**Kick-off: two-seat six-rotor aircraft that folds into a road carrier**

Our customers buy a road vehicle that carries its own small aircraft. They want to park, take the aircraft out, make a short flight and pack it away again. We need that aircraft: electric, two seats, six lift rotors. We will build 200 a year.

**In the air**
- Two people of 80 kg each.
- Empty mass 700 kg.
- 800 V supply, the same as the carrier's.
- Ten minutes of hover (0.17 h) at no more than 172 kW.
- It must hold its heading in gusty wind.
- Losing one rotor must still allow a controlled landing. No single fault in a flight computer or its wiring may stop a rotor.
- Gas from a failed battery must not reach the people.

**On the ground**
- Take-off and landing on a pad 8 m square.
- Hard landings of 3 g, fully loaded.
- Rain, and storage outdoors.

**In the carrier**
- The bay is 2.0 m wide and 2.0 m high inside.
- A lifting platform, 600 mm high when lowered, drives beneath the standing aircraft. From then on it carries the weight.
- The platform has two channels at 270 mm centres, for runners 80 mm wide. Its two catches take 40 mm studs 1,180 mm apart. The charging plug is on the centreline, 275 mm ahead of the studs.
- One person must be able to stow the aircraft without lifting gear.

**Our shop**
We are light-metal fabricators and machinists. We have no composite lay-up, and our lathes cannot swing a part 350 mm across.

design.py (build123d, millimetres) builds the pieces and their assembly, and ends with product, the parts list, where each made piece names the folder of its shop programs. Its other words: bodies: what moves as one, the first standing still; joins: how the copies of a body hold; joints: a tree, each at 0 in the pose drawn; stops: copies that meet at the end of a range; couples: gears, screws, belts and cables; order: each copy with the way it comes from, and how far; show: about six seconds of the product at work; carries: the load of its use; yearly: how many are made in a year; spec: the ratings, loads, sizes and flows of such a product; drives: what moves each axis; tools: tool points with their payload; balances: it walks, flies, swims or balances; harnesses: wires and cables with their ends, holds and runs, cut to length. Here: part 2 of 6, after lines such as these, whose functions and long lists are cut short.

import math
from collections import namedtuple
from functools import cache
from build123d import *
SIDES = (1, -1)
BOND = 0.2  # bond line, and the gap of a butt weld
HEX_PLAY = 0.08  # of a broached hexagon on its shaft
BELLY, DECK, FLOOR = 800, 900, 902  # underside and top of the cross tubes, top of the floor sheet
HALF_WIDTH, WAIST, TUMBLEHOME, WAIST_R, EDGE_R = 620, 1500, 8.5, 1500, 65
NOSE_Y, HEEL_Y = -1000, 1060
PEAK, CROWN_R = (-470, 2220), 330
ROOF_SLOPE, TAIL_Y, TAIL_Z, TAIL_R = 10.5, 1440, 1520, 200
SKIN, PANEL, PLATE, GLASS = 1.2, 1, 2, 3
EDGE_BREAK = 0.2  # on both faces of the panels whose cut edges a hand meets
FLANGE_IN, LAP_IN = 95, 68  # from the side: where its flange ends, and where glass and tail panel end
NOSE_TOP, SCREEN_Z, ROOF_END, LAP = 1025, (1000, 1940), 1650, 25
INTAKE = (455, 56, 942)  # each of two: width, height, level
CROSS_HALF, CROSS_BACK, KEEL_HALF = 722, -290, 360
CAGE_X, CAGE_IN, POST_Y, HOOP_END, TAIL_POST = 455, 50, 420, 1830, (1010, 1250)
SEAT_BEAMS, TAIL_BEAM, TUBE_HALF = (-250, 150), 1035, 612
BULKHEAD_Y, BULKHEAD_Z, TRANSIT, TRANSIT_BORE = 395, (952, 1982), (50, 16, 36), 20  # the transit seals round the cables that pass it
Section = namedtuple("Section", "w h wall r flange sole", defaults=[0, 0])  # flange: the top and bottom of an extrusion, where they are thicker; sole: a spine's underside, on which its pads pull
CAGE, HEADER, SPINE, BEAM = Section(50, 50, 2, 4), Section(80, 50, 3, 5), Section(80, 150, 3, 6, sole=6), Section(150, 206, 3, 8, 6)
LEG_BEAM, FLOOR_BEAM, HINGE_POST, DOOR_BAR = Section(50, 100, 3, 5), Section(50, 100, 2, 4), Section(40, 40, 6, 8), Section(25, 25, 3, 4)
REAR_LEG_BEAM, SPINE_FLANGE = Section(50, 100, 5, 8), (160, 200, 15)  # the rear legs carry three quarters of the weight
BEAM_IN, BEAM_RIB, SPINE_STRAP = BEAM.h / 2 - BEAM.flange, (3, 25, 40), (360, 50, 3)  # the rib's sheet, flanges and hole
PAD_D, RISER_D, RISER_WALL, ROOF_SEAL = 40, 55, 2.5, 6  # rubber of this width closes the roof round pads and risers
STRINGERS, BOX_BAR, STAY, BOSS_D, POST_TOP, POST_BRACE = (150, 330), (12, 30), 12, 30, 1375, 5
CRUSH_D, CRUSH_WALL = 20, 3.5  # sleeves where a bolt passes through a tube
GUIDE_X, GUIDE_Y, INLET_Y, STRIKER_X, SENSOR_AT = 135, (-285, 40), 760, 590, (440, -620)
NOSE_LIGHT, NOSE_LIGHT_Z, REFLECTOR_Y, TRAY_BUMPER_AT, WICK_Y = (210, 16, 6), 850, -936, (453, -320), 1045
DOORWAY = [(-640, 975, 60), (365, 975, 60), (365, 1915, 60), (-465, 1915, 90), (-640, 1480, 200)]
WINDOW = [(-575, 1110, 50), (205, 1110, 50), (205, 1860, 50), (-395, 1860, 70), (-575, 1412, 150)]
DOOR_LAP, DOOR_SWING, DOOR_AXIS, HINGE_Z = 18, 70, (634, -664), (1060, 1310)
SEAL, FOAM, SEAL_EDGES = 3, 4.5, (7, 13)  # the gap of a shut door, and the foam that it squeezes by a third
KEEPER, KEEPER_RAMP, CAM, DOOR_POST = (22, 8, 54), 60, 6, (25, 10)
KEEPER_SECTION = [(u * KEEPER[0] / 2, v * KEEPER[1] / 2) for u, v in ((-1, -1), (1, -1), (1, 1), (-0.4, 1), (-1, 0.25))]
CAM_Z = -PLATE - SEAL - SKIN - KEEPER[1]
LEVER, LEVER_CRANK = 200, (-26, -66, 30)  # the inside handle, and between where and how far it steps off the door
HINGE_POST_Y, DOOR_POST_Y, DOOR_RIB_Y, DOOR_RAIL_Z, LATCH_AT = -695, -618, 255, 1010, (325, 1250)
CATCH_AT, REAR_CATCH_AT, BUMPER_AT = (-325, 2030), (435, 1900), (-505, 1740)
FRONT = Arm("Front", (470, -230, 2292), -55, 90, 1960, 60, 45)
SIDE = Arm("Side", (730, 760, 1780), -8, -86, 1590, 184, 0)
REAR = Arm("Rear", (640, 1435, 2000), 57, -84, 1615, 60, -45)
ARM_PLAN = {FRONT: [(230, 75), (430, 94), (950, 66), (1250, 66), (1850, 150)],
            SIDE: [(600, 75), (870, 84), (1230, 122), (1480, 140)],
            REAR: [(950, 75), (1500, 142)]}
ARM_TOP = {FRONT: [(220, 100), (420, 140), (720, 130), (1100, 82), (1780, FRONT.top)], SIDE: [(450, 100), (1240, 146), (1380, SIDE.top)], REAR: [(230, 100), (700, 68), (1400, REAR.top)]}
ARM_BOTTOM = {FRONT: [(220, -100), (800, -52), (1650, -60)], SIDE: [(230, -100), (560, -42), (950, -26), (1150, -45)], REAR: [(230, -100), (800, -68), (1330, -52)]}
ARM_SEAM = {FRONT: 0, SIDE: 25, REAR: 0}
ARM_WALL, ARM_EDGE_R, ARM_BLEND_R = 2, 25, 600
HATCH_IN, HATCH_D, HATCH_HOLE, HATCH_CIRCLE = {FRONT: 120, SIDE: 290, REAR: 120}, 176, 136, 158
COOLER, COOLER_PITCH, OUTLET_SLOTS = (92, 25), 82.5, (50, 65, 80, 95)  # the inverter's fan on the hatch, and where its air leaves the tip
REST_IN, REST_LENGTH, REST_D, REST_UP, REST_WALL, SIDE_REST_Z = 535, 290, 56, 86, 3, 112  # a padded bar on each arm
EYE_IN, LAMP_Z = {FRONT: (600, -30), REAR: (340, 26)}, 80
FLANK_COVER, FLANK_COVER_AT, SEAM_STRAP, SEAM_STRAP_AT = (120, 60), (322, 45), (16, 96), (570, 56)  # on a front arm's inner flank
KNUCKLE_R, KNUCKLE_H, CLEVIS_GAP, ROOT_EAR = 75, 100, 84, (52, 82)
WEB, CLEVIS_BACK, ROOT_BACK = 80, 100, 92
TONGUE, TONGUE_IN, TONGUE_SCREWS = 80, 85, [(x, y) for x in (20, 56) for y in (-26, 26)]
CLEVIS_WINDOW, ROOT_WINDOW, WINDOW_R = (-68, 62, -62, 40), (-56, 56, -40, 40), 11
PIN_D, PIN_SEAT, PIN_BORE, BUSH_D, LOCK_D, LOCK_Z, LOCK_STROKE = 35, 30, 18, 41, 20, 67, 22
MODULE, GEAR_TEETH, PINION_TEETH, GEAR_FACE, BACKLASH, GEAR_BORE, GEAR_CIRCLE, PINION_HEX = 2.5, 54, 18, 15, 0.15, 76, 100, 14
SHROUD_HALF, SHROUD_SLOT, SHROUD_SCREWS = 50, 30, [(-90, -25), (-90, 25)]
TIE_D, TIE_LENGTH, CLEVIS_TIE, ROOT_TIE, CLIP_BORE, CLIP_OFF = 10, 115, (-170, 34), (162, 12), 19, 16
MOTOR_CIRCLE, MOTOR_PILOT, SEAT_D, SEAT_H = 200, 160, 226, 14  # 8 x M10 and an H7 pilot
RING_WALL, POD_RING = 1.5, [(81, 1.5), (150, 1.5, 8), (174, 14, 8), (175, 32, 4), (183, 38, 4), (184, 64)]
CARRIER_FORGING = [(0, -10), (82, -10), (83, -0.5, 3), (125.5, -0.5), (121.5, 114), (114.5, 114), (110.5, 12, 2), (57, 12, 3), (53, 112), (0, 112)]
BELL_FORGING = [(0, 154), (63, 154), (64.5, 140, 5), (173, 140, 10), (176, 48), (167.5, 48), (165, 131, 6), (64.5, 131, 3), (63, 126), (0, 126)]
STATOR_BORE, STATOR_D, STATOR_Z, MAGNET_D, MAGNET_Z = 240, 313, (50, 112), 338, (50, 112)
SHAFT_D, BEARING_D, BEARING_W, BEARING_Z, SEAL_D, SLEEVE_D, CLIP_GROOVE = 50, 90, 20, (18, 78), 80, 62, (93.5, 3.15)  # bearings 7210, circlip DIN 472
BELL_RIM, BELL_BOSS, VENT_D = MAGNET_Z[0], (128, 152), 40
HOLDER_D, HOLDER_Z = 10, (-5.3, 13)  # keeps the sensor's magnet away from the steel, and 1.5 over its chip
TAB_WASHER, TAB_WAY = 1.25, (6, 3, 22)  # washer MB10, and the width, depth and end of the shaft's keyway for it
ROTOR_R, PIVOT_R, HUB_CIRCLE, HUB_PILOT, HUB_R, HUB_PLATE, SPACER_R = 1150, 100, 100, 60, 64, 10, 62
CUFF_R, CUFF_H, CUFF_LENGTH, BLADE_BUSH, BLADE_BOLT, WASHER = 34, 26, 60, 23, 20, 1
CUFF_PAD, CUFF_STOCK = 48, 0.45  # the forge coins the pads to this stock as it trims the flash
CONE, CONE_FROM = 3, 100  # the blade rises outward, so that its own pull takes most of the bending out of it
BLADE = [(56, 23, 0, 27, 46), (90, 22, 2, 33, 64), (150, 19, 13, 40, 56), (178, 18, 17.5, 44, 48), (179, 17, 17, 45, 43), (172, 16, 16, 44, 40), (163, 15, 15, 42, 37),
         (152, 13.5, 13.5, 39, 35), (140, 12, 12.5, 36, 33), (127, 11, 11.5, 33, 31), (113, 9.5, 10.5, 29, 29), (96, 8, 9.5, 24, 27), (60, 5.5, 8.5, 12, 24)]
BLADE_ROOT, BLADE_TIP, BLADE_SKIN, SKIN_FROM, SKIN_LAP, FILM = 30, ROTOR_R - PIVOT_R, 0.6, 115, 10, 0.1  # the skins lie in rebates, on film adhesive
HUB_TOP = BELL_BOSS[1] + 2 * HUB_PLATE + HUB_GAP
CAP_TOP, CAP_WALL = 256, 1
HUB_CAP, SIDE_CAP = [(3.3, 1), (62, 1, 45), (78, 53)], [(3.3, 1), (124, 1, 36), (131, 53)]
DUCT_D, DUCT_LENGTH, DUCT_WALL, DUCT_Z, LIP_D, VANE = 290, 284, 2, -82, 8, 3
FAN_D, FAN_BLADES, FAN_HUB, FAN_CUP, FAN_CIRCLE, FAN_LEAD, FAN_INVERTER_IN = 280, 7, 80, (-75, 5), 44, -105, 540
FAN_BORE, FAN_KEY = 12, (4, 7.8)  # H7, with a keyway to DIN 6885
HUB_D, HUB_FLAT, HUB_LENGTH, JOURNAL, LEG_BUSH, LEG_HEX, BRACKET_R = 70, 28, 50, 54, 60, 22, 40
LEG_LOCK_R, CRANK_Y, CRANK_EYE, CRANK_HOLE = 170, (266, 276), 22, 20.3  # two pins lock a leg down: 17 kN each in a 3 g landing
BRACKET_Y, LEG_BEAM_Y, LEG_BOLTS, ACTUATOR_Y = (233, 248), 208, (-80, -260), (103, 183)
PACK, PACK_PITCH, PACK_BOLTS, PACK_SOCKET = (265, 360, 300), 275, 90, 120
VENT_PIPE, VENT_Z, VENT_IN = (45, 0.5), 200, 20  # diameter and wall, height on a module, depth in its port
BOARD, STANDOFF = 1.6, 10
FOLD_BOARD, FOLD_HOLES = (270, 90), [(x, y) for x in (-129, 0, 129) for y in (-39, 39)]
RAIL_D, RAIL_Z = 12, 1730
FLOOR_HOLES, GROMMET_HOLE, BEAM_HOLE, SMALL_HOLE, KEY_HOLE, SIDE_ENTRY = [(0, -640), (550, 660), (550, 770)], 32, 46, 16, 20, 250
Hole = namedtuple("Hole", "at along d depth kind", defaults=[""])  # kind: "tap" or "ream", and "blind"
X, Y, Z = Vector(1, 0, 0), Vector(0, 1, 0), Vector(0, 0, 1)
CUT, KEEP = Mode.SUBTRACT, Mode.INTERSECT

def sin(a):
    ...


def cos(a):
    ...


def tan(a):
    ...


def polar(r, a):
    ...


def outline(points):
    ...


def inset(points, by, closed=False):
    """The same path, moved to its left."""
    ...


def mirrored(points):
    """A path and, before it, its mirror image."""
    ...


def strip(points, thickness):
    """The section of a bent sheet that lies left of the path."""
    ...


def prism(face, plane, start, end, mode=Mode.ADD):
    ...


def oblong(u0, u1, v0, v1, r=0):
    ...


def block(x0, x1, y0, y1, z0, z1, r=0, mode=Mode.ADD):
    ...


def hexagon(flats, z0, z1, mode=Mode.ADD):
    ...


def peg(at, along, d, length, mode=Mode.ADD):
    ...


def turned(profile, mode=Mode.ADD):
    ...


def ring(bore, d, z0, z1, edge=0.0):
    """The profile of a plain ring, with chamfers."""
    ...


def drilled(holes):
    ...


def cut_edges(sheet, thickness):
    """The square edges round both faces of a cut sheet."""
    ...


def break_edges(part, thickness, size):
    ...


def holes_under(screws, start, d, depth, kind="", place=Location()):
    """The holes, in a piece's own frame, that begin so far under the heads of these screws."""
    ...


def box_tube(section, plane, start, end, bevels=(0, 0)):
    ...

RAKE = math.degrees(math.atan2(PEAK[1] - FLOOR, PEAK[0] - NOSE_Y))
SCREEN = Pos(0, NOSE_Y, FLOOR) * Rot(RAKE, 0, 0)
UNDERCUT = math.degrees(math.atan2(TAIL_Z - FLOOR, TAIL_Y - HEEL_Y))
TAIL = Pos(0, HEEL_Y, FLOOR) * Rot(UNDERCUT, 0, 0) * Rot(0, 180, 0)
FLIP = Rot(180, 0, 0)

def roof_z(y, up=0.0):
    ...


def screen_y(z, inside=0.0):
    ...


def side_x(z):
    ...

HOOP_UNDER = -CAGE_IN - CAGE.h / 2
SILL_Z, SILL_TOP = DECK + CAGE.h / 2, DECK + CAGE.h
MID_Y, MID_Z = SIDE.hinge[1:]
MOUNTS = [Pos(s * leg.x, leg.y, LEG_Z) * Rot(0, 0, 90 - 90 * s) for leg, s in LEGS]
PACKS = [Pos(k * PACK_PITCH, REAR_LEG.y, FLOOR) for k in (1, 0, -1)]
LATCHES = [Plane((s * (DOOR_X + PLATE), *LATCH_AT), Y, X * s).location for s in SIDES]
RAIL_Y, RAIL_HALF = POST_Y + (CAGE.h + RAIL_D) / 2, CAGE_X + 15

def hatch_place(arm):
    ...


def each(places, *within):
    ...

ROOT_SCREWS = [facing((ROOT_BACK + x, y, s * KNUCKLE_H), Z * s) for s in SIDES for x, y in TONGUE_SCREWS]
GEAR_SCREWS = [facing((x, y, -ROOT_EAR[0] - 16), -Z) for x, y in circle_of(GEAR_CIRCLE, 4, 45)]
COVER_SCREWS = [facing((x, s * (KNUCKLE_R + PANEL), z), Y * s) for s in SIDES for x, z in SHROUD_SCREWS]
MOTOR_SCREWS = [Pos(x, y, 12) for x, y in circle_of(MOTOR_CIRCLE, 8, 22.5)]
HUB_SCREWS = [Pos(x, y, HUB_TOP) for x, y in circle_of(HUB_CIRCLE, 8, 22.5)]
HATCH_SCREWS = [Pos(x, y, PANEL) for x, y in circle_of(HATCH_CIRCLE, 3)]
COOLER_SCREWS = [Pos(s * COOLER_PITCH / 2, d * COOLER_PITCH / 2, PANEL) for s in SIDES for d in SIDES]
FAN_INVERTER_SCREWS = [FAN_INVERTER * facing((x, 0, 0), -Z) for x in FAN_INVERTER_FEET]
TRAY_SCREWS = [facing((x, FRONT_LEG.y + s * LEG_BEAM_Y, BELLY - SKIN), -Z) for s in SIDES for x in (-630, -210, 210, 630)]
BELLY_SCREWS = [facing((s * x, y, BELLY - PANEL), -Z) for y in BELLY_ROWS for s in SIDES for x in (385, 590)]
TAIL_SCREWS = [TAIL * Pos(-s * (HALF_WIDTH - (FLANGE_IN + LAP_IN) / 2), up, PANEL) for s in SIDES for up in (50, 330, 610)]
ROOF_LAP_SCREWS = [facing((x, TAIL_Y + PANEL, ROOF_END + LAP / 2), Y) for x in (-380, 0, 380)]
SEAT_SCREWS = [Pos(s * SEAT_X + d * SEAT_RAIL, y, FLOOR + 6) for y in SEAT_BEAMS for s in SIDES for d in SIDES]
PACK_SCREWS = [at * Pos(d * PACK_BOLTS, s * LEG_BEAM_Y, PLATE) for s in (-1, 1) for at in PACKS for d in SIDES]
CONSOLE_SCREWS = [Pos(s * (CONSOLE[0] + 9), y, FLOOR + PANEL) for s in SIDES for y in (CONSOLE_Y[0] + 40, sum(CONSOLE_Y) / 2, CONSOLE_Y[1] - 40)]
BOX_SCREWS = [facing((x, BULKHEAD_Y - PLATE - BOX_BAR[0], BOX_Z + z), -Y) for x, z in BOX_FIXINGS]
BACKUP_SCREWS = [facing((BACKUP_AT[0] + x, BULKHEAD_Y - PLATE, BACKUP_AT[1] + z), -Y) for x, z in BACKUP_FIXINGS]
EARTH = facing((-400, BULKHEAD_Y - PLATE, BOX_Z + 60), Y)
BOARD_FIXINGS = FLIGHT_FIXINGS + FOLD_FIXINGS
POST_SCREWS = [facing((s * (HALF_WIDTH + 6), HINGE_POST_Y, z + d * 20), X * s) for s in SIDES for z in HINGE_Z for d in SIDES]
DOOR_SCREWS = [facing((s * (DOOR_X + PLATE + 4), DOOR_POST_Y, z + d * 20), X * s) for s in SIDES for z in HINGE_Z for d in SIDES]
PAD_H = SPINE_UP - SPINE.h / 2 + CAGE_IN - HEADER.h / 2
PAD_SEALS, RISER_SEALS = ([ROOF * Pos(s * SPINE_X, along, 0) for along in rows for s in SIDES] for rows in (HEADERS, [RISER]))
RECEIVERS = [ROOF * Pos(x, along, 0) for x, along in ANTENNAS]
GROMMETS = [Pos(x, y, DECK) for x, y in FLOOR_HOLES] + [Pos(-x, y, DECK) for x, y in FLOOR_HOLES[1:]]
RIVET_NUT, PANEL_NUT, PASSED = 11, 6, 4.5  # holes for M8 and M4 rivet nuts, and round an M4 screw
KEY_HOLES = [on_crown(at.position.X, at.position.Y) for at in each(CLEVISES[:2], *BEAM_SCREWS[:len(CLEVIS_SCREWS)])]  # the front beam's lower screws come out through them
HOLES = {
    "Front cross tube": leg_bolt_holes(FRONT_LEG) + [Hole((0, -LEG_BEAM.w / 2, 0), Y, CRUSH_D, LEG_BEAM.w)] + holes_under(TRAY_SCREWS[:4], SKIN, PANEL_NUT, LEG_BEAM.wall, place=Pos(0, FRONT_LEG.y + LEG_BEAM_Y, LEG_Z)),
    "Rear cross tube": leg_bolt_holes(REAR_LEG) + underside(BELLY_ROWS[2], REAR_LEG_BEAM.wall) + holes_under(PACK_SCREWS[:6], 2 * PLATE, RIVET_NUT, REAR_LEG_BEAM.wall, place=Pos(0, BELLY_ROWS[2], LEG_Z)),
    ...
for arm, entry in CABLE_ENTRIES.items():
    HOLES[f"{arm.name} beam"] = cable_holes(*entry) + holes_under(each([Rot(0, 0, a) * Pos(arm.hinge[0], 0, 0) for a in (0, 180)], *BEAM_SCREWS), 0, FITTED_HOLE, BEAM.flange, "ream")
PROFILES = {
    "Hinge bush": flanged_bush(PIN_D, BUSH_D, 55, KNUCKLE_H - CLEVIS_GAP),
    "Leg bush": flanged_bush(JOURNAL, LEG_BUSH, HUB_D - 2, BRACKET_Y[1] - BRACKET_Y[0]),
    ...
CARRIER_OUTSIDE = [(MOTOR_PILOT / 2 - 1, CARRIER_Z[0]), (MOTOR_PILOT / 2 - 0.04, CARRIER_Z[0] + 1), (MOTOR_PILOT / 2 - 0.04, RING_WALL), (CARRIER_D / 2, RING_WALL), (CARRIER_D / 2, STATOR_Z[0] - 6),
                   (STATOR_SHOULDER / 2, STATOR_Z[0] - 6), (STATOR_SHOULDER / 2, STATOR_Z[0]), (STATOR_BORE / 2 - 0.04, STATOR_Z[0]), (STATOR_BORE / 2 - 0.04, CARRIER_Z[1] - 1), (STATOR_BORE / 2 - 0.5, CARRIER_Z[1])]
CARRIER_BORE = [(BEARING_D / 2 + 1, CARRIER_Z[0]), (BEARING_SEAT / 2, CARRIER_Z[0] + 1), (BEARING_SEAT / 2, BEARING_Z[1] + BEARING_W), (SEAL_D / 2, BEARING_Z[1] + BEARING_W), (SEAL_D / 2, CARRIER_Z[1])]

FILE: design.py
@cache
def make_spine_flange():
    """Welded along a beam's top and bottom, it takes the arms' twist into the spine: 83 MPa at full thrust."""
    width, height, thick = SPINE_FLANGE
    with BuildPart() as part:
        with BuildSketch():
            RectangleRounded(width, height, 6)
            Circle(BEAM_HOLE / 2 + 8, mode=CUT)
        extrude(amount=thick)
    return part.part


@cache
def make_beam_rib():
    """Keeps a beam square where the spine holds it."""
    (thick, flange, hole), w, h = BEAM_RIB, BEAM.w / 2 - BEAM.wall - BOND, BEAM_IN - BOND
    with BuildPart() as part:
        for plane, half, across in ((Plane.XZ, w, h), (Plane.YZ, h, w)):
            prism(strip(mirrored([(half, 0, 2 * thick), (half, flange)]), thick), plane, 2 * thick + 1 - across, across - 2 * thick - 1)
        peg((0, 0, 0), Z, hole, thick, CUT)
    return part.part


@cache
def make_spine_strap():
    """Two make up for the cable hole in a spine's underside."""
    length, height, thick = SPINE_STRAP
    with BuildPart() as part:
        with BuildSketch():
            Rectangle(length, height)
            chamfer(vertices(), height / 2 - 5)
        extrude(amount=thick / 2, both=True)
    return part.part


@cache
def make_floor_stringer():
    half = LEG_BEAM_Y - LEG_BEAM.w / 2
    with BuildPart() as part:
        box_tube(DOOR_BAR, Plane.XY, -half, half)
    return part.part


@cache
def make_striker_boss():
    with BuildPart() as part:
        peg((0, 0, 0), Z, BOSS_D, FLOOR_BEAM.h)
        drilled(HOLES["Striker boss"])
    return part.part


@cache
def make_box_bar():
    """Takes the distribution box's weight to the door pillars."""
    with BuildPart() as part:
        Box(2 * RAIL_HALF, *BOX_BAR)
        drilled(HOLES["Box bar"])
    return part.part


CAGE_FACE = CAGE_X + CAGE.w / 2


def stay(on_skin, on_cage):
    """Behind a catch, between these levels on the skin and on the cage."""
    with BuildPart() as part:
        prism(outline([(side_x(z) - SKIN - 0.1, z) for z in on_skin] + [(CAGE_FACE, z) for z in on_cage[::-1]]), Plane.XZ, -STAY / 2, STAY / 2)
    return part.part


@cache
def make_catch_stay():
    return stay((CATCH_AT[1] - 40, CATCH_AT[1] + 40), (2100, 2138))


@cache
def make_rear_catch_stay():
    levels = (REAR_CATCH_AT[1] - 40, REAR_CATCH_AT[1] + 30)
    return stay(levels, levels)


@cache
def make_post_brace():
    """Caps a hinge post, and ties it to the hoop."""
    hoop, skin, half = screen_y(POST_TOP, CAGE_IN), HALF_WIDTH - SKIN - BOND, HINGE_POST.w / 2
    with BuildPart() as part:
        prism(outline([(CAGE_FACE, hoop + half), (CAGE_FACE, hoop - half), (skin, HINGE_POST_Y - half), (skin, HINGE_POST_Y + half), (skin - 2 * half, HINGE_POST_Y + half)]), Plane.XY, -POST_BRACE / 2, POST_BRACE / 2)
    return part.part


@cache
def make_roof_pad():
    with BuildPart() as part:
        peg((0, 0, 0), Z, PAD_D, PAD_H)
        drilled(HOLES["Roof pad"])
    return part.part


@cache
def make_cable_riser():
    with BuildPart() as part:
        turned(ring(RISER_D - 2 * RISER_WALL, RISER_D, 0, PAD_H))
    return part.part


@cache
def make_crush_sleeve():
    with BuildPart() as part:
        turned(ring(CRUSH_D - 2 * CRUSH_WALL, CRUSH_D, -LEG_BEAM.w / 2, LEG_BEAM.w / 2))
    return part.part


@cache
def make_cable_rail():
    with BuildPart() as part:
        Cylinder(RAIL_D / 2, 2 * RAIL_HALF)
    return part.part


# ---------------------------------------------------------------- cabin skin

SIDE_VIEW = [(HEEL_Y - 50 / tan(UNDERCUT), FLOOR - 50), (TAIL_Y, TAIL_Z, TAIL_R), (TAIL_Y, roof_z(TAIL_Y), TAIL_R), (*PEAK, CROWN_R), (screen_y(FLOOR - 50), FLOOR - 50)]
FRONT_VIEW = [(HALF_WIDTH, BELLY), (HALF_WIDTH, WAIST, WAIST_R), (side_x(PEAK[1] + 50), PEAK[1] + 50)]
FAR = 3000


def within_sides(by, mode):
    """All that lies further than this inside the cabin's two sides."""
    prism(outline(mirrored(inset(FRONT_VIEW, by))), Plane.XZ, -FAR, FAR, mode)


def cabin_half(inside):
    with BuildPart() as part:
        prism(outline(inset(SIDE_VIEW, inside)), Plane.YZ, 0, FAR)
        within_sides(inside, KEEP)
        fillet([e for e in part.edges() if min(v.X for v in e.vertices()) > EDGE_R and e.center().Z > FLOOR], EDGE_R - inside)
    return part.part


BEAM_WINDOW = [(MID_Y + a * (BEAM.w / 2 + 0.15), MID_Z + b * (BEAM.h / 2 + 0.15), BEAM.r) for a, b in ((-1, -1), (1, -1), (1, 1), (-1, 1))]
HOLES["Side panel"] = holes_under(POST_SCREWS[:4], 6, 5.5, SKIN) + holes_under(TAIL_SCREWS[:3], PANEL, PANEL_NUT, SKIN)


@cache
def make_right_side_panel():
    with BuildPart() as part:
        add(cabin_half(0))
        add(cabin_half(SKIN), mode=CUT)
        within_sides(FLANGE_IN, CUT)
        block(0, FAR, -FAR, FAR, 0, FLOOR, mode=CUT)
        for opening in (DOORWAY, BEAM_WINDOW):
            prism(outline(opening), Plane.YZ, 0, FAR, CUT)
        drilled(HOLES["Side panel"])
    return part.part


def other_hand(piece, plane=Plane.YZ):
    with BuildPart() as part:
        mirror(piece, plane)
    return part.part


@cache
def make_left_side_panel():
    return other_hand(make_right_side_panel())


def band(thickness, by):
    """A sheet round nose, roof and tail between the side panels: flush with them, or on them if the thickness is negative."""
    prism(strip(SIDE_VIEW, thickness), Plane.YZ, -HALF_WIDTH, HALF_WIDTH)
    within_sides(by, KEEP)


def up_screen(z):
    return (z - FLOOR) / sin(RAKE)


@cache
def make_nose_panel(edge_break=EDGE_BREAK):
    width, height, level = INTAKE
    with BuildPart() as part:
        with BuildSketch():
            Rectangle(2 * (HALF_WIDTH - FLANGE_IN), up_screen(NOSE_TOP) - 1, align=(Align.CENTER, Align.MIN))
            with Locations(*[(s * (width / 2 + 10), up_screen(level)) for s in SIDES]):
                RectangleRounded(width, height, 14, mode=CUT)
        extrude(amount=SKIN)
        break_edges(part, SKIN, edge_break)
    return part.part


@cache
def make_intake_filter():
    with BuildPart() as part:  # open-cell foam behind the intakes
        block(-INTAKE[0] - 22, INTAKE[0] + 22, -INTAKE[1] / 2 - 8, INTAKE[1] / 2 + 8, 0, 10, 8)
    return part.part


@cache
def make_windscreen():
    with BuildPart() as part:
        band(-GLASS, LAP_IN)
        prism(oblong(-FAR, FAR, *map(up_screen, SCREEN_Z)), Plane(SCREEN), -EDGE_R, EDGE_R, KEEP)
    return part.part


@cache
def make_roof():
    with BuildPart() as part:
        band(SKIN, FLANGE_IN + 0.15)
        prism(oblong(-FAR, FAR, -FAR, up_screen(SCREEN_Z[1] - LAP)), Plane(SCREEN), -EDGE_R, EDGE_R, CUT)
        block(-FAR, FAR, 0, FAR, 0, ROOF_END, mode=CUT)
        drilled(holes_under(ROOF_LAP_SCREWS, PANEL, PANEL_NUT, SKIN) + holes_under(KEY_HOLES, 0, KEY_HOLE, SKIN))
        for places, d in ((PAD_SEALS, PAD_D + 2 * ROOF_SEAL), (RISER_SEALS, RISER_D + 2 * ROOF_SEAL), (RECEIVERS, 18)):
            drilled(holes_under(places, 0, d, SKIN))
    return part.part


@cache
def make_tail_panel(edge_break=EDGE_BREAK):
    """Comes off for the batteries. Its slots air their bay, and their vent pipes pass through it"""
    with BuildPart() as part:
        band(-PANEL, LAP_IN)
        block(-FAR, FAR, 0, FAR, 0, ROOF_END + LAP, mode=KEEP)
        prism(oblong(-FAR, FAR, -FAR, 2), Plane(TAIL), -EDGE_R, EDGE_R, CUT)
        with BuildSketch(Plane(TAIL * Pos(0, 430, 0))):
            with GridLocations(270, 30, 3, 7):
                SlotOverall(220, 10)
        with BuildSketch(Plane(TAIL * Pos(0, VENT_Z / sin(UNDERCUT), 0))):
            with GridLocations(PACK_PITCH, 0, len(PACKS), 1):
                SlotOverall(VENT_PIPE[0] / sin(UNDERCUT) + 5, VENT_PIPE[0] + 3, rotation=90)
        extrude(amount=5, both=True, mode=CUT)
        drilled(holes_under(TAIL_SCREWS + ROOF_LAP_SCREWS, 0, PASSED, PANEL))
        break_edges(part, PANEL, edge_break)
    return part.part


@cache
def make_centre_floor(edge_break=EDGE_BREAK):
    half = CAGE_X - CAGE.w / 2 - 1
    with BuildPart() as part:
        block(-half, half, NOSE_Y + 3, HEEL_Y, DECK, FLOOR)
        drilled([Hole((at.position.X, at.position.Y, FLOOR), -Z, 17, PLATE) for at in SEAT_SCREWS + PACK_SCREWS])
        drilled(holes_under(CONSOLE_SCREWS, PANEL, PANEL_NUT, PLATE) + holes_under(GROMMETS[:1], -PLATE, GROMMET_HOLE, PLATE))
        drilled(holes_under(BOARD_FIXINGS[-len(FOLD_HOLES):], BOARD + STANDOFF - PLATE, 4.2, PLATE))
        break_edges(part, PLATE, edge_break)
    return part.part


@cache
def make_side_floor(edge_break=EDGE_BREAK):
    """Its wide front end is the top of the cross member."""
    inner, wing = CAGE_X + CAGE.w / 2, CROSS_HALF - SKIN - 0.5
    with BuildPart() as part:
        prism(outline([(inner, NOSE_Y), (wing, NOSE_Y), (wing, CROSS_BACK), (HALF_WIDTH, CROSS_BACK), (HALF_WIDTH, HEEL_Y), (inner, HEEL_Y)]), Plane.XY, -PLATE / 2, PLATE / 2)
        drilled([Hole((x, y, PLATE / 2), -Z, GROMMET_HOLE, PLATE) for x, y in FLOOR_HOLES[1:]])
        break_edges(part, PLATE, edge_break)
    return part.part


@cache
def make_bulkhead():
    with BuildPart() as part:
        block(-FAR, FAR, BULKHEAD_Y - PLATE, BULKHEAD_Y, *BULKHEAD_Z)
        within_sides(SKIN + 0.1, KEEP)
        drilled(holes_under(BOX_SCREWS, BOX_BAR[0], 6.6, PLATE) + holes_under(BACKUP_SCREWS, 0, 6.6, PLATE) + holes_under([EARTH * FLIP], 0, 6, PLATE))
        drilled(holes_under(BOARD_FIXINGS[:-len(FOLD_HOLES)], BOARD + STANDOFF - PLATE, 4.2, PLATE))
    return part.part


@cache
def make_bulkhead_head():
    """Closes the bulkhead up to the roof, over the hoops."""
    top, low = roof_z(BULKHEAD_Y, -SKIN - 0.1), BULKHEAD_Z[1]
    with BuildPart() as part:
        prism(outline(mirrored([(side_x(top) - SKIN - BOND, top, EDGE_R + 2), (side_x(low) - SKIN - BOND, low)])), Plane.XZ, -BULKHEAD_Y, PLATE - BULKHEAD_Y)
        cage_notches(roof_z(BULKHEAD_Y - PLATE, HOOP_UNDER + CAGE.h))
    return part.part


def cage_notches(top):
    for s in SIDES:
        block(s * CAGE_X - CAGE.w / 2 - 0.5, s * CAGE_X + CAGE.w / 2 + 0.5, 0, FAR, 0, top + 0.5, mode=CUT)


@cache
def make_bulkhead_skirt():
    """Closes it down to the floor, over the sills and the cable transit."""
    half = HALF_WIDTH - SKIN - 0.5
    with BuildPart() as part:
        block(-half, half, BULKHEAD_Y - 2 * PLATE, BULKHEAD_Y - PLATE, FLOOR, BULKHEAD_Z[0] + LAP)
        cage_notches(SILL_TOP)
        block(-TRANSIT[0] / 2, TRANSIT[0] / 2, 0, FAR, 0, FLOOR + TRANSIT[2], mode=CUT)
    return part.part


def leg_notches(mount):
    """Gaps in a flange for a leg's two brackets and its actuator, and the slots that its cranks swing down through."""
    for y0, y1 in (CRANK_Y, (-CRANK_Y[1], -CRANK_Y[0])):
        prism(oblong(-LEG_LOCK_R - CRANK_EYE - 3, 0, y0 - 3, y1 + 3, 3), Plane(mount), -100, 100, CUT)
    for y0, y1 in (BRACKET_Y, (-BRACKET_Y[1], -BRACKET_Y[0]), ACTUATOR_Y):
        prism(oblong(y0 - 2, y1 + 2, -BRACKET_R - 2, 100, 3), Plane(mount * Plane.YZ.location), -42, 0, CUT)


@cache
def make_cross_member(edge_break=EDGE_BREAK):
    """The black tray under the nose."""
    nose, under = NOSE_Y - SKIN - 0.5, BELLY - SKIN
    with BuildPart() as part:
        prism(strip([(nose, DECK), (nose, under, 26), (CROSS_BACK, under, 3), (CROSS_BACK, DECK - 1)], SKIN), Plane.YZ, 4 - CROSS_HALF, CROSS_HALF - 4)
        prism(strip(mirrored([(CROSS_HALF, under, 3), (CROSS_HALF, FLOOR)]), SKIN), Plane.XZ, 4 - CROSS_BACK, -nose - 27)
        for mount in MOUNTS[:2]:
            leg_notches(mount)
        drilled(holes_under(TRAY_SCREWS, 0, PASSED, SKIN) + [Hole((s * SENSOR_AT[0], SENSOR_AT[1], under), Z, 46, SKIN) for s in SIDES] + [Hole((0, nose, NOSE_LIGHT_Z), Y, 11, SKIN)])
        break_edges(part, SKIN, edge_break)
    return part.part


@cache
def make_keel_panel(edge_break=EDGE_BREAK):
    with BuildPart() as part:
        block(-KEEL_HALF, KEEL_HALF, CROSS_BACK + 1, HEEL_Y, BELLY - SKIN, BELLY)
        block(-42, 42, INLET_Y - 82, INLET_Y + 82, 0, DECK, 12, CUT)
        break_edges(part, SKIN, edge_break)
    return part.part


def belly_panel(side, edge_break):
    with BuildPart() as part:
        section = [(side * (KEEL_HALF + 1), BELLY - PANEL), (side * HALF_WIDTH, BELLY - PANEL, 3), (side * HALF_WIDTH, DECK - 0.5)]
        prism(strip(section, side * PANEL), Plane.XZ, -HEEL_Y, -CROSS_BACK - 1)
        leg_notches(MOUNTS[2 + (side < 0)])
        drilled(holes_under([at for at in BELLY_SCREWS if at.position.X * side > 0], 0, PASSED, PANEL) + [Hole((side * STRIKER_X, TAIL_BEAM, BELLY), -Z, 42, PANEL)])
        break_edges(part, PANEL, edge_break)
    return part.part


@cache
def make_right_belly_panel(edge_break=EDGE_BREAK):
    return belly_panel(1, edge_break)


@cache
def make_left_belly_panel(edge_break=EDGE_BREAK):
    return belly_panel(-1, edge_break)


GUIDE, GUIDE_RAMP = Section(80, 40, 2, 4), 55


@cache
def make_docking_guide():
    with BuildPart() as part:
        box_tube(GUIDE, Plane.XY, GUIDE_Y[0] + 30, GUIDE_Y[1] - 30, (GUIDE_RAMP, -GUIDE_RAMP))
    return part.part


@cache
def make_stow_catch():
    """A fork for the van's restraint; y points out of the cabin's side."""
    with BuildPart() as part:
        prism(outline(mirrored([(40, 0), (46, 100, 12), (14, 100, 6), (8, 55, 7)])), Plane.XY, -STAY / 2, STAY / 2)
    return part.part


@cache
def make_rear_catch():
    with BuildPart() as part:
        prism(outline([(-40, 0), (30, 0), (85, 62, 20), (175, 62, 10), (175, 112, 8), (146, 112, 5), (142, 84, 6), (128, 84, 6), (124, 112, 5), (92, 112, 8), (88, 90, 10), (20, 22, 20), (-40, 14)]), Plane.XY, -STAY / 2, STAY / 2)
    return part.part


# ---------------------------------------------------------------- doors

def door_layer(out, thickness, edge, opening=None, edge_break=0):
    """A sheet that follows the cabin's side, so far outside it."""
    face = outline(edge) - outline(opening) if opening else outline(edge)
    skin = prism(strip(inset(FRONT_VIEW, -out), -thickness), Plane.XZ, -FAR, FAR, Mode.PRIVATE)
    upright, mitre, leaning = (Pos(HALF_WIDTH, 0, WAIST) * Rot(0, -share * TUMBLEHOME, 0) * Pos(0, 0, -WAIST) for share in (0, 0.5, 1))
    for at, keep in ((upright, Keep.BOTTOM), (leaning, Keep.TOP)):
        layer = (skin & prism(face, Plane(at * Plane.YZ.location), -100, 100, Mode.PRIVATE)).solid()
        if edge_break:
            layer = layer.chamfer(edge_break, None, cut_edges(layer, thickness))
        add(layer.split(Plane(mitre * Pos(0, 0, WAIST)), keep))


@cache
def make_right_door(edge_break=EDGE_BREAK):
    with BuildPart() as part:
        door_layer(SEAL, PLATE, inset(DOORWAY, -DOOR_LAP, True), WINDOW, edge_break)
        drilled(holes_under(DOOR_SCREWS[:4], 4, 5.5, PLATE) + holes_under(LATCHES[:1], 0, 20.5, PLATE))
    return part.part


@cache
def make_left_door(edge_break=EDGE_BREAK):
    return other_hand(make_right_door(edge_break))


@cache
def make_right_window():
    with BuildPart() as part:
        door_layer(SEAL + PLATE, GLASS, inset(WINDOW, -DOOR_LAP, True))
    return part.part


@cache
def make_left_window():
    return other_hand(make_right_window())


@cache
def make_right_door_seal():
    with BuildPart() as part:
        door_layer(SEAL - FOAM, FOAM, inset(DOORWAY, -SEAL_EDGES[1], True), inset(DOORWAY, -SEAL_EDGES[0], True))
    return part.part


@cache
def make_left_door_seal():
    return other_hand(make_right_door_seal())


RIB = 6
BARS = {"Hinge post": (HINGE_POST, 0, POST_TOP - FLOOR), "Door rail": (DOOR_BAR, DOOR_POST_Y + DOOR_POST[1] / 2, DOOR_RIB_Y - RIB / 2)}


def bar(name):
    section, start, end = BARS[name]
    with BuildPart() as part:
        box_tube(section, Plane.XY, start, end)
        if name in HOLES:
            drilled(HOLES[name])
    return part.part


@cache
def make_hinge_post():
    return bar("Hinge post")


@cache
def make_door_post():
    with BuildPart() as part:
        Box(*DOOR_POST, POST_TOP - DOOR_RAIL_Z, align=(Align.CENTER, Align.CENTER, Align.MIN))
        drilled(HOLES["Door post"])
    return part.part


@cache
def make_door_rail():
    return bar("Door rail")


@cache
def make_door_rib():
    edge = inset([(HALF_WIDTH, DOOR_RAIL_Z - 15), FRONT_VIEW[1], (side_x(1890), 1890)], -SEAL)
    with BuildPart() as part:
        prism(strip(edge, 30), Plane.XZ, -RIB / 2, RIB / 2)
    return part.part


@cache
def make_latch_cam():
    """One end goes behind the keeper; the other is the inside handle, which stands 42 off the door and takes about 75 N."""
    start, end, off = LEVER_CRANK
    with BuildPart() as part:
        prism(strip([(62, CAM_Z), (start, CAM_Z, 3 * CAM), (end, CAM_Z - off, 2 * CAM), (-LEVER, CAM_Z - off)], CAM), Plane.XZ, -14, 14)
        block(-LEVER, 62, -14, 14, -FAR, FAR, 13, KEEP)
        block(-4.1, 4.1, -4.1, 4.1, CAM_Z - CAM, CAM_Z, mode=CUT)
    return part.part


@cache
def make_latch_keeper():
    """The cam rides up its ramp, and draws the door onto the seal."""
    (width, thick, length), ramp = KEEPER, KEEPER[1] / 2 * tan(KEEPER_RAMP)
    with BuildPart() as part:
        prism(outline([(-thick / 2, -length / 2 - ramp), (thick / 2, ramp - length / 2), (thick / 2, length / 2 - ramp), (-thick / 2, length / 2 + ramp)]), Plane.YZ, -width / 2, width / 2)
        prism(outline(KEEPER_SECTION), Plane.XY, -length, length, KEEP)
    return part.part


# ---------------------------------------------------------------- arms

def arm_body(arm, half, inside=0.0, past=0.0):
    """The upper (1) or lower (-1) half of an arm as a solid, so far inside its skin."""
    start, seam, tip = ROOT_BACK + 0.15 - past, ARM_SEAM[arm], ARM_PLAN[arm][-1][1]
    rows = (ARM_TOP if half > 0 else ARM_BOTTOM)[arm]
    flank = inset([(start, KNUCKLE_R), *[(x, y, ARM_BLEND_R) for x, y in ARM_PLAN[arm]], (arm.length, tip)], -inside)
    nose = [(arm.length + tip - inside, s * (tip - inside), tip - inside) for s in SIDES]
    ridge = inset([(start, half * KNUCKLE_H), *[(x, z, ARM_BLEND_R / 2) for x, z in rows], (FAR, rows[-1][1])], -half * inside)
    with BuildPart() as part:
        prism(outline(flank[:-1] + nose + [(p[0], -p[1], *p[2:]) for p in flank[-2::-1]]), Plane.XY, -FAR, FAR)
        prism(outline(ridge + [(FAR, seam), (start, seam)]), Plane.XZ, -FAR, FAR, KEEP)
        fillet([e for e in part.edges() if min(abs(v.Z - seam) for v in e.vertices()) > 1 and e.center().X > start + 1], ARM_EDGE_R - inside)
    return part.part


def shell_holes(arm, half):
    holes = holes_under([at for at in ROOT_SCREWS if at.position.Z * half > 0], 0, 8.5, ARM_WALL)
    if half > 0:
        pod = Pos(arm.length, 0, arm.top)
        holes += [Hole((arm.length + ARM_PLAN[arm][-1][1], 0, LAMP_Z), -X, 12, ARM_WALL)] if arm == SIDE else []
        return holes + holes_under([pod], 0, MOTOR_PILOT + 2, ARM_WALL) + holes_under(each([pod], *MOTOR_SCREWS), 12, 11, ARM_WALL)
    holes += holes_under([hatch_place(arm)], 0, HATCH_HOLE, ARM_WALL) + holes_under(each([hatch_place(arm)], *HATCH_SCREWS), PANEL, PANEL_NUT, ARM_WALL)
    return holes + holes_under(FAN_INVERTER_SCREWS if arm == SIDE else [], 0, 5.5, ARM_WALL)


def outlet_slots(arm, half):
    return [[(arm.length + x + u, v, 4) for u, v in ((-5, -50), (5, -50), (5, 50), (-5, 50))] for x in OUTLET_SLOTS if half < 0 and arm != SIDE]


def arm_shell(arm, half):
    with BuildPart() as part:
        add(arm_body(arm, half))
        add(arm_body(arm, half, ARM_WALL, 1), mode=CUT)
        if arm == SIDE:  # the duct passes through the tip; the gap outboard of it lets the cooling air out
            peg((arm.length, -DUCT_D, DUCT_Z), Y, DUCT_D + BOND, 2 * DUCT_D, CUT)
            if half < 0:
                block(arm.length, FAR, -FAR, FAR, -FAR, FAR, mode=CUT)
        for slot in outlet_slots(arm, half):
            prism(outline(slot), Plane.XY, -FAR, 0, CUT)
        drilled(shell_holes(arm, half))
    return part.part


@cache
def make_front_upper_shell():
    return arm_shell(FRONT, 1)


@cache
def make_front_lower_shell():
    return arm_shell(FRONT, -1)


@cache
def make_side_upper_shell():
    return arm_shell(SIDE, 1)


@cache
def make_side_lower_shell():
    return arm_shell(SIDE, -1)


@cache
def make_rear_upper_shell():
    return arm_shell(REAR, 1)


@cache
def make_rear_lower_shell():
    return arm_shell(REAR, -1)


@cache
def make_arm_hatch(edge_break=EDGE_BREAK):
    with BuildPart() as part:
        with BuildSketch():
            Circle(HATCH_D / 2)
            for y, length in ((7, 86), (21, 76), (35, 48)):  # the cooling fan's inlet
                with Locations((0, y), (0, -y)):
                    SlotOverall(length, 11, mode=CUT)
        extrude(amount=PANEL)
        drilled(holes_under(HATCH_SCREWS, 0, PASSED, PANEL) + holes_under(COOLER_SCREWS, 0, 5.3, PANEL))
        break_edges(part, PANEL, edge_break)
    return part.part


REST_ROD = 10


@cache
def make_rest_bracket():
    half = REST_LENGTH / 2 + 4
    with BuildPart() as part:
        prism(strip(mirrored([(half, 0, 7), (half, REST_UP + 16)]), REST_WALL), Plane.XZ, -20, 20)
        drilled([Hole((-half, 0, REST_UP), X, REST_ROD + BOND, 2 * half)])
    return part.part


@cache
def make_rest_rod():
    with BuildPart() as part:
        Cylinder(REST_ROD / 2, REST_LENGTH + 12)
    return part.part


@cache
def make_rest_pad():
    with BuildPart() as part:
        turned(ring(REST_ROD + BOND, REST_D, -REST_LENGTH / 2, REST_LENGTH / 2))
    return part.part


def flank_plate(size, corner, thickness):
    with BuildPart() as part:
        with BuildSketch():
            RectangleRounded(*size, corner)
        extrude(amount=thickness)
    return part.part


@cache
def make_flank_cover():
    return flank_plate(FLANK_COVER, 14, PLATE)


@cache
def make_seam_strap():
    return flank_plate(SEAM_STRAP, 3, PANEL)


@cache
def make_stow_eye():
    with BuildPart() as part:
        prism(outline([(-62, 0), (62, 0), (0, 160, 30)]), Plane.XY, -3, 3)
        drilled([Hole((0, 75, 3), -Z, 26, 6)])
    return part.part


# ---------------------------------------------------------------- fold joint

def fork_section(out, ear, back, wall, stock=0):
    """The extruded section of a clevis (out = -1) or root (1): ears, web and two tongues."""
    tip, tongue = -KNUCKLE_R - stock, KNUCKLE_H - wall - BOND
    step = [(WEB, ear[1]), (WEB, KNUCKLE_H)] if ear[1] < KNUCKLE_H else []
    upper = [(WEB, ear[0]), (tip, ear[0]), (tip, ear[1]), *step, (back, KNUCKLE_H), (back, tongue), (back + TONGUE - 2, tongue), (back + TONGUE, tongue - 1), (back + TONGUE, TONGUE_IN), (back + 2, TONGUE_IN), (back, TONGUE_IN - 2)]
    return [(out * x, z) for x, z in upper] + [(out * x, -z) for x, z in upper[::-1]]


Fork = namedtuple("Fork", "out ear back wall bore window corner tongue_half width")

FORKS = {"Clevis": Fork(-1, (CLEVIS_GAP, KNUCKLE_H), CLEVIS_BACK, KNUCKLE_H - BEAM_IN, BUSH_D, CLEVIS_WINDOW, 0, 60, 2 * KNUCKLE_R),
         "Arm root": Fork(1, ROOT_EAR, ROOT_BACK, ARM_WALL, PIN_SEAT, ROOT_WINDOW, KNUCKLE_H - ROOT_EAR[1], 42, 149)}


def fork_plan(fork):
    half = [(-KNUCKLE_R, KNUCKLE_R, KNUCKLE_R), (fork.back, KNUCKLE_R), (fork.back, fork.tongue_half, 7.5), (fork.back + TONGUE, fork.tongue_half, 4)]
    return [(fork.out * p[0], *p[1:]) for p in half] + [(fork.out * p[0], -p[1], *p[2:]) for p in half[::-1]]


def fork_piece(name):
    fork = FORKS[name]
    with BuildPart() as part:
        prism(outline(fork_section(*fork[:4], 1)), Plane.XZ, -fork.width / 2, fork.width / 2)
        prism(outline(fork_plan(fork)), Plane.XY, -KNUCKLE_H, KNUCKLE_H, KEEP)
        prism(oblong(*fork.window, WINDOW_R), Plane.YZ, -FAR, FAR, CUT)
        peg((0, 0, -KNUCKLE_H), Z, fork.bore, 2 * KNUCKLE_H, CUT)
        for s in SIDES:
            turned([(0, s * fork.ear[1]), (fork.bore / 2 + 0.5, s * fork.ear[1]), (0, s * (fork.ear[1] - fork.bore / 2 - 0.5))], CUT)
        if fork.corner:
            prism(oblong(-fork.width / 2, fork.width / 2, -KNUCKLE_H, KNUCKLE_H, fork.corner), Plane.YZ, -FAR, FAR, KEEP)
            drilled(holes_under(GEAR_SCREWS, 0, 8.5, 16))
            for at in GEAR_SCREWS:
                peg(at.position, -Z, 14, 15, CUT)
            for seat in HOLES[name][-3:]:
                peg(Vector(seat.at) - seat.along, seat.along, seat.d, seat.depth + 1, CUT)
        drilled(HOLES[name])
    return part.part


@cache
def make_clevis():
    return fork_piece("Clevis")


@cache
def make_arm_root():
    return fork_piece("Arm root")


@cache
def make_knuckle_shroud(edge_break=EDGE_BREAK):
    r = KNUCKLE_R
    with BuildPart() as part:
        prism(strip([(1 - CLEVIS_BACK, r), (r, r, r), (r, -r, r), (1 - CLEVIS_BACK, -r)], PANEL), Plane.XY, -SHROUD_HALF, SHROUD_HALF)
        prism(oblong(-45, 2 * r, -SHROUD_SLOT, SHROUD_SLOT, 12), Plane.XZ, -FAR, FAR, CUT)  # the cables sweep through this slot, and their plugs pass it
        drilled(holes_under(COVER_SCREWS, 0, 4.5, PANEL))
        break_edges(part, PANEL, edge_break)
    return part.part


def gear_outline(teeth):
    """Involute teeth of 20 degrees, with one tooth on +x."""
    pitch = MODULE * teeth / 2
    base, root, tip = pitch * cos(20), pitch - 1.25 * MODULE, pitch + MODULE
    involute = lambda r: math.degrees(math.sqrt((r / base) ** 2 - 1) - math.acos(base / r))
    low = max(base, root)
    radii = [low + (tip - low) * f for f in (0, 0.45, 1)]
    flank = [(r, 90 / teeth - math.degrees(BACKLASH / 2 / pitch) + involute(pitch) - involute(r)) for r in radii]
    edges = []
    for k in range(teeth):
        a, foot = 360 * k / teeth, flank[0][1]
        for s in SIDES:
            edges.append(Edge.make_three_point_arc(*(polar(r, a + s * half) for r, half in flank)))
            edges += [Edge.make_line(polar(root, a + s * foot), polar(low, a + s * foot))] if low > root else []
        edges += [Edge.make_line(polar(tip, a - flank[2][1]), polar(tip, a + flank[2][1])), Edge.make_line(polar(root, a + foot), polar(root, a + 360 / teeth - foot))]
    return Face(Wire(edges))


@cache
def make_fold_gear():
    with BuildPart() as part:
        prism(gear_outline(GEAR_TEETH), Plane.XY, 0, GEAR_FACE)
        peg((0, 0, 0), Z, GEAR_BORE, GEAR_FACE, CUT)
        drilled(HOLES["Fold gear"])
    return part.part


@cache
def make_fold_pinion():
    with BuildPart() as part:
        prism(gear_outline(PINION_TEETH), Plane.XY, 0, GEAR_FACE)
        hexagon(PINION_HEX + HEX_PLAY, 0, GEAR_FACE, CUT)
    return part.part


@cache
def make_tie_post():
    with BuildPart() as part:
        peg((0, 0, 0), Z, TIE_D, TIE_LENGTH)
    return part.part


# ---------------------------------------------------------------- turned pieces

def turned_piece(name):
    with BuildPart() as part:
        turned(PROFILES[name])
        if name in HOLES:
            drilled(HOLES[name])
    return part.part


@cache
def make_hinge_bush():
    return turned_piece("Hinge bush")


@cache
def make_hinge_pin():
    return turned_piece("Hinge pin")


@cache
def make_lock_pin():
    return turned_piece("Lock pin")


@cache
def make_lock_bush():
    return turned_piece("Lock bush")


@cache
def make_leg_lock_pin():
    return turned_piece("Leg lock pin")


@cache
def make_lock_guide():
    return turned_piece("Lock guide")


@cache
def make_inner_spacer():
    return turned_piece("Inner spacer")


@cache
def make_motor_seat():
    return turned_piece("Motor seat")


@cache
def make_rotor_shaft():
    width, depth, end = TAB_WAY
    with BuildPart() as part:
        turned(PROFILES["Rotor shaft"])
        with BuildSketch(Plane.YZ.offset(SHAFT_D / 2 - depth)):
            SlotOverall(2 * end, width, rotation=90)
        extrude(amount=2 * depth, mode=CUT)
    return part.part


@cache
def make_bearing_spacer():
    return turned_piece("Bearing spacer")


@cache
def make_seal_sleeve():
    return turned_piece("Seal sleeve")


@cache
def make_hub_spacer():
    return turned_piece("Hub spacer")


@cache
def make_cap_post():
    return turned_piece("Cap post")


@cache
def make_fan_cup():
    return turned_piece("Fan cup")


@cache
def make_leg_bush():
    return turned_piece("Leg bush")


@cache
def make_docking_striker():
    return turned_piece("Docking striker")


# ---------------------------------------------------------------- lift motor and rotor

@cache
def make_stator_carrier():
    with BuildPart() as part:
        turned(CARRIER_FORGING)
        turned(CARRIER_OUTSIDE + CARRIER_BORE[::-1], KEEP)
        turned(ring(SEAL_D, CLIP_GROOVE[0], BEARING_Z[0] - CLIP_GROOVE[1], BEARING_Z[0]), CUT)
        drilled(HOLES["Stator carrier"])
    return part.part


@cache
def make_motor_bell():
    with BuildPart() as part:
        turned(BELL_FORGING)
        turned([(SHAFT_D / 2, BELL_BOSS[1]), (200, BELL_BOSS[1]), (200, BELL_RIM), (MAGNET_D / 2, BELL_RIM), (MAGNET_D / 2, MAGNET_Z[1]), (100, MAGNET_Z[1]), (100, BELL_BOSS[0]), (SHAFT_D / 2, BELL_BOSS[0])], KEEP)
        drilled(holes_under(HUB_SCREWS, HUB_TOP - BELL_BOSS[1], 10, BELL_BOSS[1] - BELL_BOSS[0]))
        drilled(holes_under(MOTOR_SCREWS, 12 - BELL_BOSS[1], VENT_D, 24))  # vents; the key reaches the motor's screws through them
        drilled(HOLES["Motor bell"])
    return part.part


@cache
def make_magnet_holder():
    with BuildPart() as part:
        turned(ring(0, HOLDER_D, *HOLDER_Z))
        drilled(HOLES["Magnet holder"])
    return part.part


def spun(inside, wall, holes=(), edge_break=0):
    with BuildPart() as part:
        revolve(Plane.XZ * strip(inside, -wall), Axis.Z)
        break_edges(part, wall, edge_break)
        if holes:
            drilled(holes)
    return part.part


@cache
def make_pod_ring():
    return spun(POD_RING, RING_WALL, HOLES["Pod ring"], EDGE_BREAK)


@cache
def make_hub_cap():
    return spun(HUB_CAP, CAP_WALL)


@cache
def make_side_hub_cap():
    return spun(SIDE_CAP, CAP_WALL)


PIVOT_HOLE = BLADE_BOLT + 0.07


@cache
def make_hub_plate():
    lean = math.degrees(math.asin((HUB_R - 30) / PIVOT_R))
    with BuildPart() as part:
        prism(outline([(HUB_R / sin(lean), 0, 30), (0, HUB_R / cos(lean), HUB_R), (-HUB_R / sin(lean), 0, 30), (0, -HUB_R / cos(lean), HUB_R)]), Plane.XY, 0, HUB_PLATE)
        drilled(holes_under(HUB_SCREWS, HUB_TOP - HUB_PLATE, 10.5, HUB_PLATE))
        drilled([Hole((x, 0, HUB_PLATE), -Z, d, HUB_PLATE) for x, d in ((0, HUB_PILOT), (PIVOT_R, PIVOT_HOLE), (-PIVOT_R, PIVOT_HOLE))])
    return part.part


@cache
def make_friction_washer():
    with BuildPart() as part:
        turned(ring(BLADE_BOLT + 0.5, CUFF_PAD, 0, WASHER))
    return part.part


CAMBER, REBATE = 0.03, BLADE_SKIN + FILM
TRAILING = 2 * BLADE_SKIN + FILM
NACA_4 = ((0.2969, 0.5), (-0.126, 1), (-0.3516, 2), (0.2843, 3), (-0.1036, 4))  # factors and powers of its thickness
Station = namedtuple("Station", "x chord thick pitch lead spar")
BLADE_STATIONS = [Station(BLADE_ROOT + (BLADE_TIP - BLADE_ROOT) * k / (len(BLADE) - 1), *row) for k, row in enumerate(BLADE)]


def on_blade(station, back, side, under=0.0):
    """A point so far behind the leading edge, and so far under the upper (1) or lower (-1) face."""
    x, chord, thick, pitch, lead, spar = station
    u = back / chord
    half = 5 * thick * sum(factor * u ** power for factor, power in NACA_4) + u * TRAILING / 2
    a, b = lead - back, 4 * CAMBER * chord * u * (1 - u) * (pitch > 5) + side * half
    return Vector(x, a * cos(pitch) - b * sin(pitch), max(x - CONE_FROM, 0) * tan(CONE) + a * sin(pitch) + b * cos(pitch) - side * under / cos(pitch))


def along_chord(station, start, end, side, under=0.0):
    shares = [(k / 4) ** (1 if start else 2) for k in range(5)]
    return Edge.make_spline([on_blade(station, start + (end - start) * f, side, under) for f in shares], parameters=list(range(len(shares))))


def closed(first, second):
    """Two curves that run the same way, joined by lines where their ends lie apart."""
    return Wire([first, second] + [Edge.make_line(first @ t, second @ t) for t in (0, 1) if (first @ t - second @ t).length > 0.01])


def blade_loft(section):
    """Along x, with the leading edge on +y."""
    return Solid.make_loft([section(station) for station in BLADE_STATIONS])


def spar_section(station):
    edge, back = station.spar - SKIN_LAP, {1: station.spar, -1: station.spar - 1.5}
    noses = [along_chord(station, 0, edge - 1.5, s) for s in SIDES]
    corners = [[nose @ 1, on_blade(station, edge, s, REBATE), on_blade(station, back[s], s, REBATE)] for nose, s in zip(noses, SIDES)]
    rear = corners[0] + corners[1][::-1]
    draft = 3 * (station.x == BLADE_TIP)
    return Wire(noses + [Edge.make_line(a, b) for a, b in zip(rear, rear[1:])]).rotate(Axis(noses[0] @ 0, Y), draft)


def blade_cuff(stock=0):
    """The flat root and its two pads, with draft to both sides."""
    with BuildPart() as part:
        with BuildSketch():
            with Locations((CUFF_LENGTH / 2, 0)):
                SlotCenterToCenter(CUFF_LENGTH, 2 * CUFF_R)
        extrude(amount=CUFF_H / 2 - 0.6, taper=3, both=True)
        turned([(0, -CUFF_H / 2 - stock), (CUFF_PAD / 2 - stock, -CUFF_H / 2 - stock), (CUFF_PAD / 2 + 1, 1 - CUFF_H / 2),
                (CUFF_PAD / 2 + 1, CUFF_H / 2 - 1), (CUFF_PAD / 2 - stock, CUFF_H / 2 + stock), (0, CUFF_H / 2 + stock)])
    return part.part


@cache
def make_anticlockwise_blade():
    with BuildPart() as part:
        add(blade_loft(spar_section))
        add(blade_cuff())
        drilled(HOLES["Blade"])
    return part.part


def behind_spar(section):
    with BuildPart() as part:
        add(blade_loft(section))
        split(bisect_by=Plane.YZ.offset(SKIN_FROM))
    return part.part


def blade_skin(side):
    return behind_spar(lambda at: closed(*(along_chord(at, at.spar - SKIN_LAP, at.chord, side, under) for under in (0, BLADE_SKIN))))


@cache
def make_anticlockwise_upper_skin():
    return blade_skin(1)


@cache
def make_anticlockwise_lower_skin():
    return blade_skin(-1)


@cache
def make_anticlockwise_core():
    return behind_spar(lambda at: closed(*(along_chord(at, at.spar + FILM, 0.97 * at.chord, s, REBATE) for s in SIDES)))


@cache
def make_clockwise_blade():
    return other_hand(make_anticlockwise_blade(), Plane.XZ)


@cache
def make_clockwise_upper_skin():
    return other_hand(make_anticlockwise_upper_skin(), Plane.XZ)


@cache
def make_clockwise_lower_skin():
    return other_hand(make_anticlockwise_lower_skin(), Plane.XZ)


@cache
def make_clockwise_core():
    return other_hand(make_anticlockwise_core(), Plane.XZ)


# ---------------------------------------------------------------- yaw fans

@cache
def make_duct():
    with BuildPart() as part:
        turned(ring(DUCT_D - 2 * DUCT_WALL, DUCT_D, -DUCT_LENGTH / 2, DUCT_LENGTH / 2))
        drilled(HOLES["Duct"])
    return part.part


HOLES["Duct"] = [Hole((0, DUCT_D / 2, FAN_LEAD), -Y, 16, DUCT_WALL)]
LIP_R = (DUCT_D - DUCT_WALL) / 2


@cache
def make_duct_lip():
    with BuildPart() as part:
        Torus(LIP_R, LIP_D / 2)
    return part.part


@cache
def make_fan_vane():
    with BuildPart() as part:
        block(FAN_HUB / 2, DUCT_D / 2 - DUCT_WALL - 0.05, -VANE / 2, VANE / 2, FAN_CUP[0] + 5, -10)
    return part.part


FAN_Z, FAN_NOSE, FAN_WALL, FAN_BOSS = (12, 48), 70, 4, 24
FAN_BLADE = [(FAN_HUB / 2 - 3.5, 28, 22), (FAN_D / 2 + 2, 70, 24)]  # radius, width and height of a blade
FAN_HOLLOW = [(FAN_BOSS / 2, FAN_Z[0]), (FAN_BOSS / 2, FAN_Z[1] - 6, 2), (19, FAN_Z[1] - 6, 2), (19, FAN_NOSE - FAN_WALL, 1.5), (FAN_HUB / 2 - FAN_WALL, FAN_NOSE - FAN_WALL, 15), (FAN_HUB / 2 - FAN_WALL, FAN_Z[0])]
HOLES["Fan"] = [Hole((0, 0, FAN_Z[0]), Z, FAN_BORE, FAN_Z[1] - FAN_Z[0], "ream")]


def fan_blades(section):
    """Lofts a section, given for a blade's half width and height, at each blade."""
    for k in range(FAN_BLADES):
        at = Plane.YZ.rotated((0, 0, 360 * k / FAN_BLADES))
        loft([at.offset(r) * outline([(u, FAN_Z[0] + v) for u, v in section(w / 2, h)]) for r, w, h in FAN_BLADE], ruled=True)
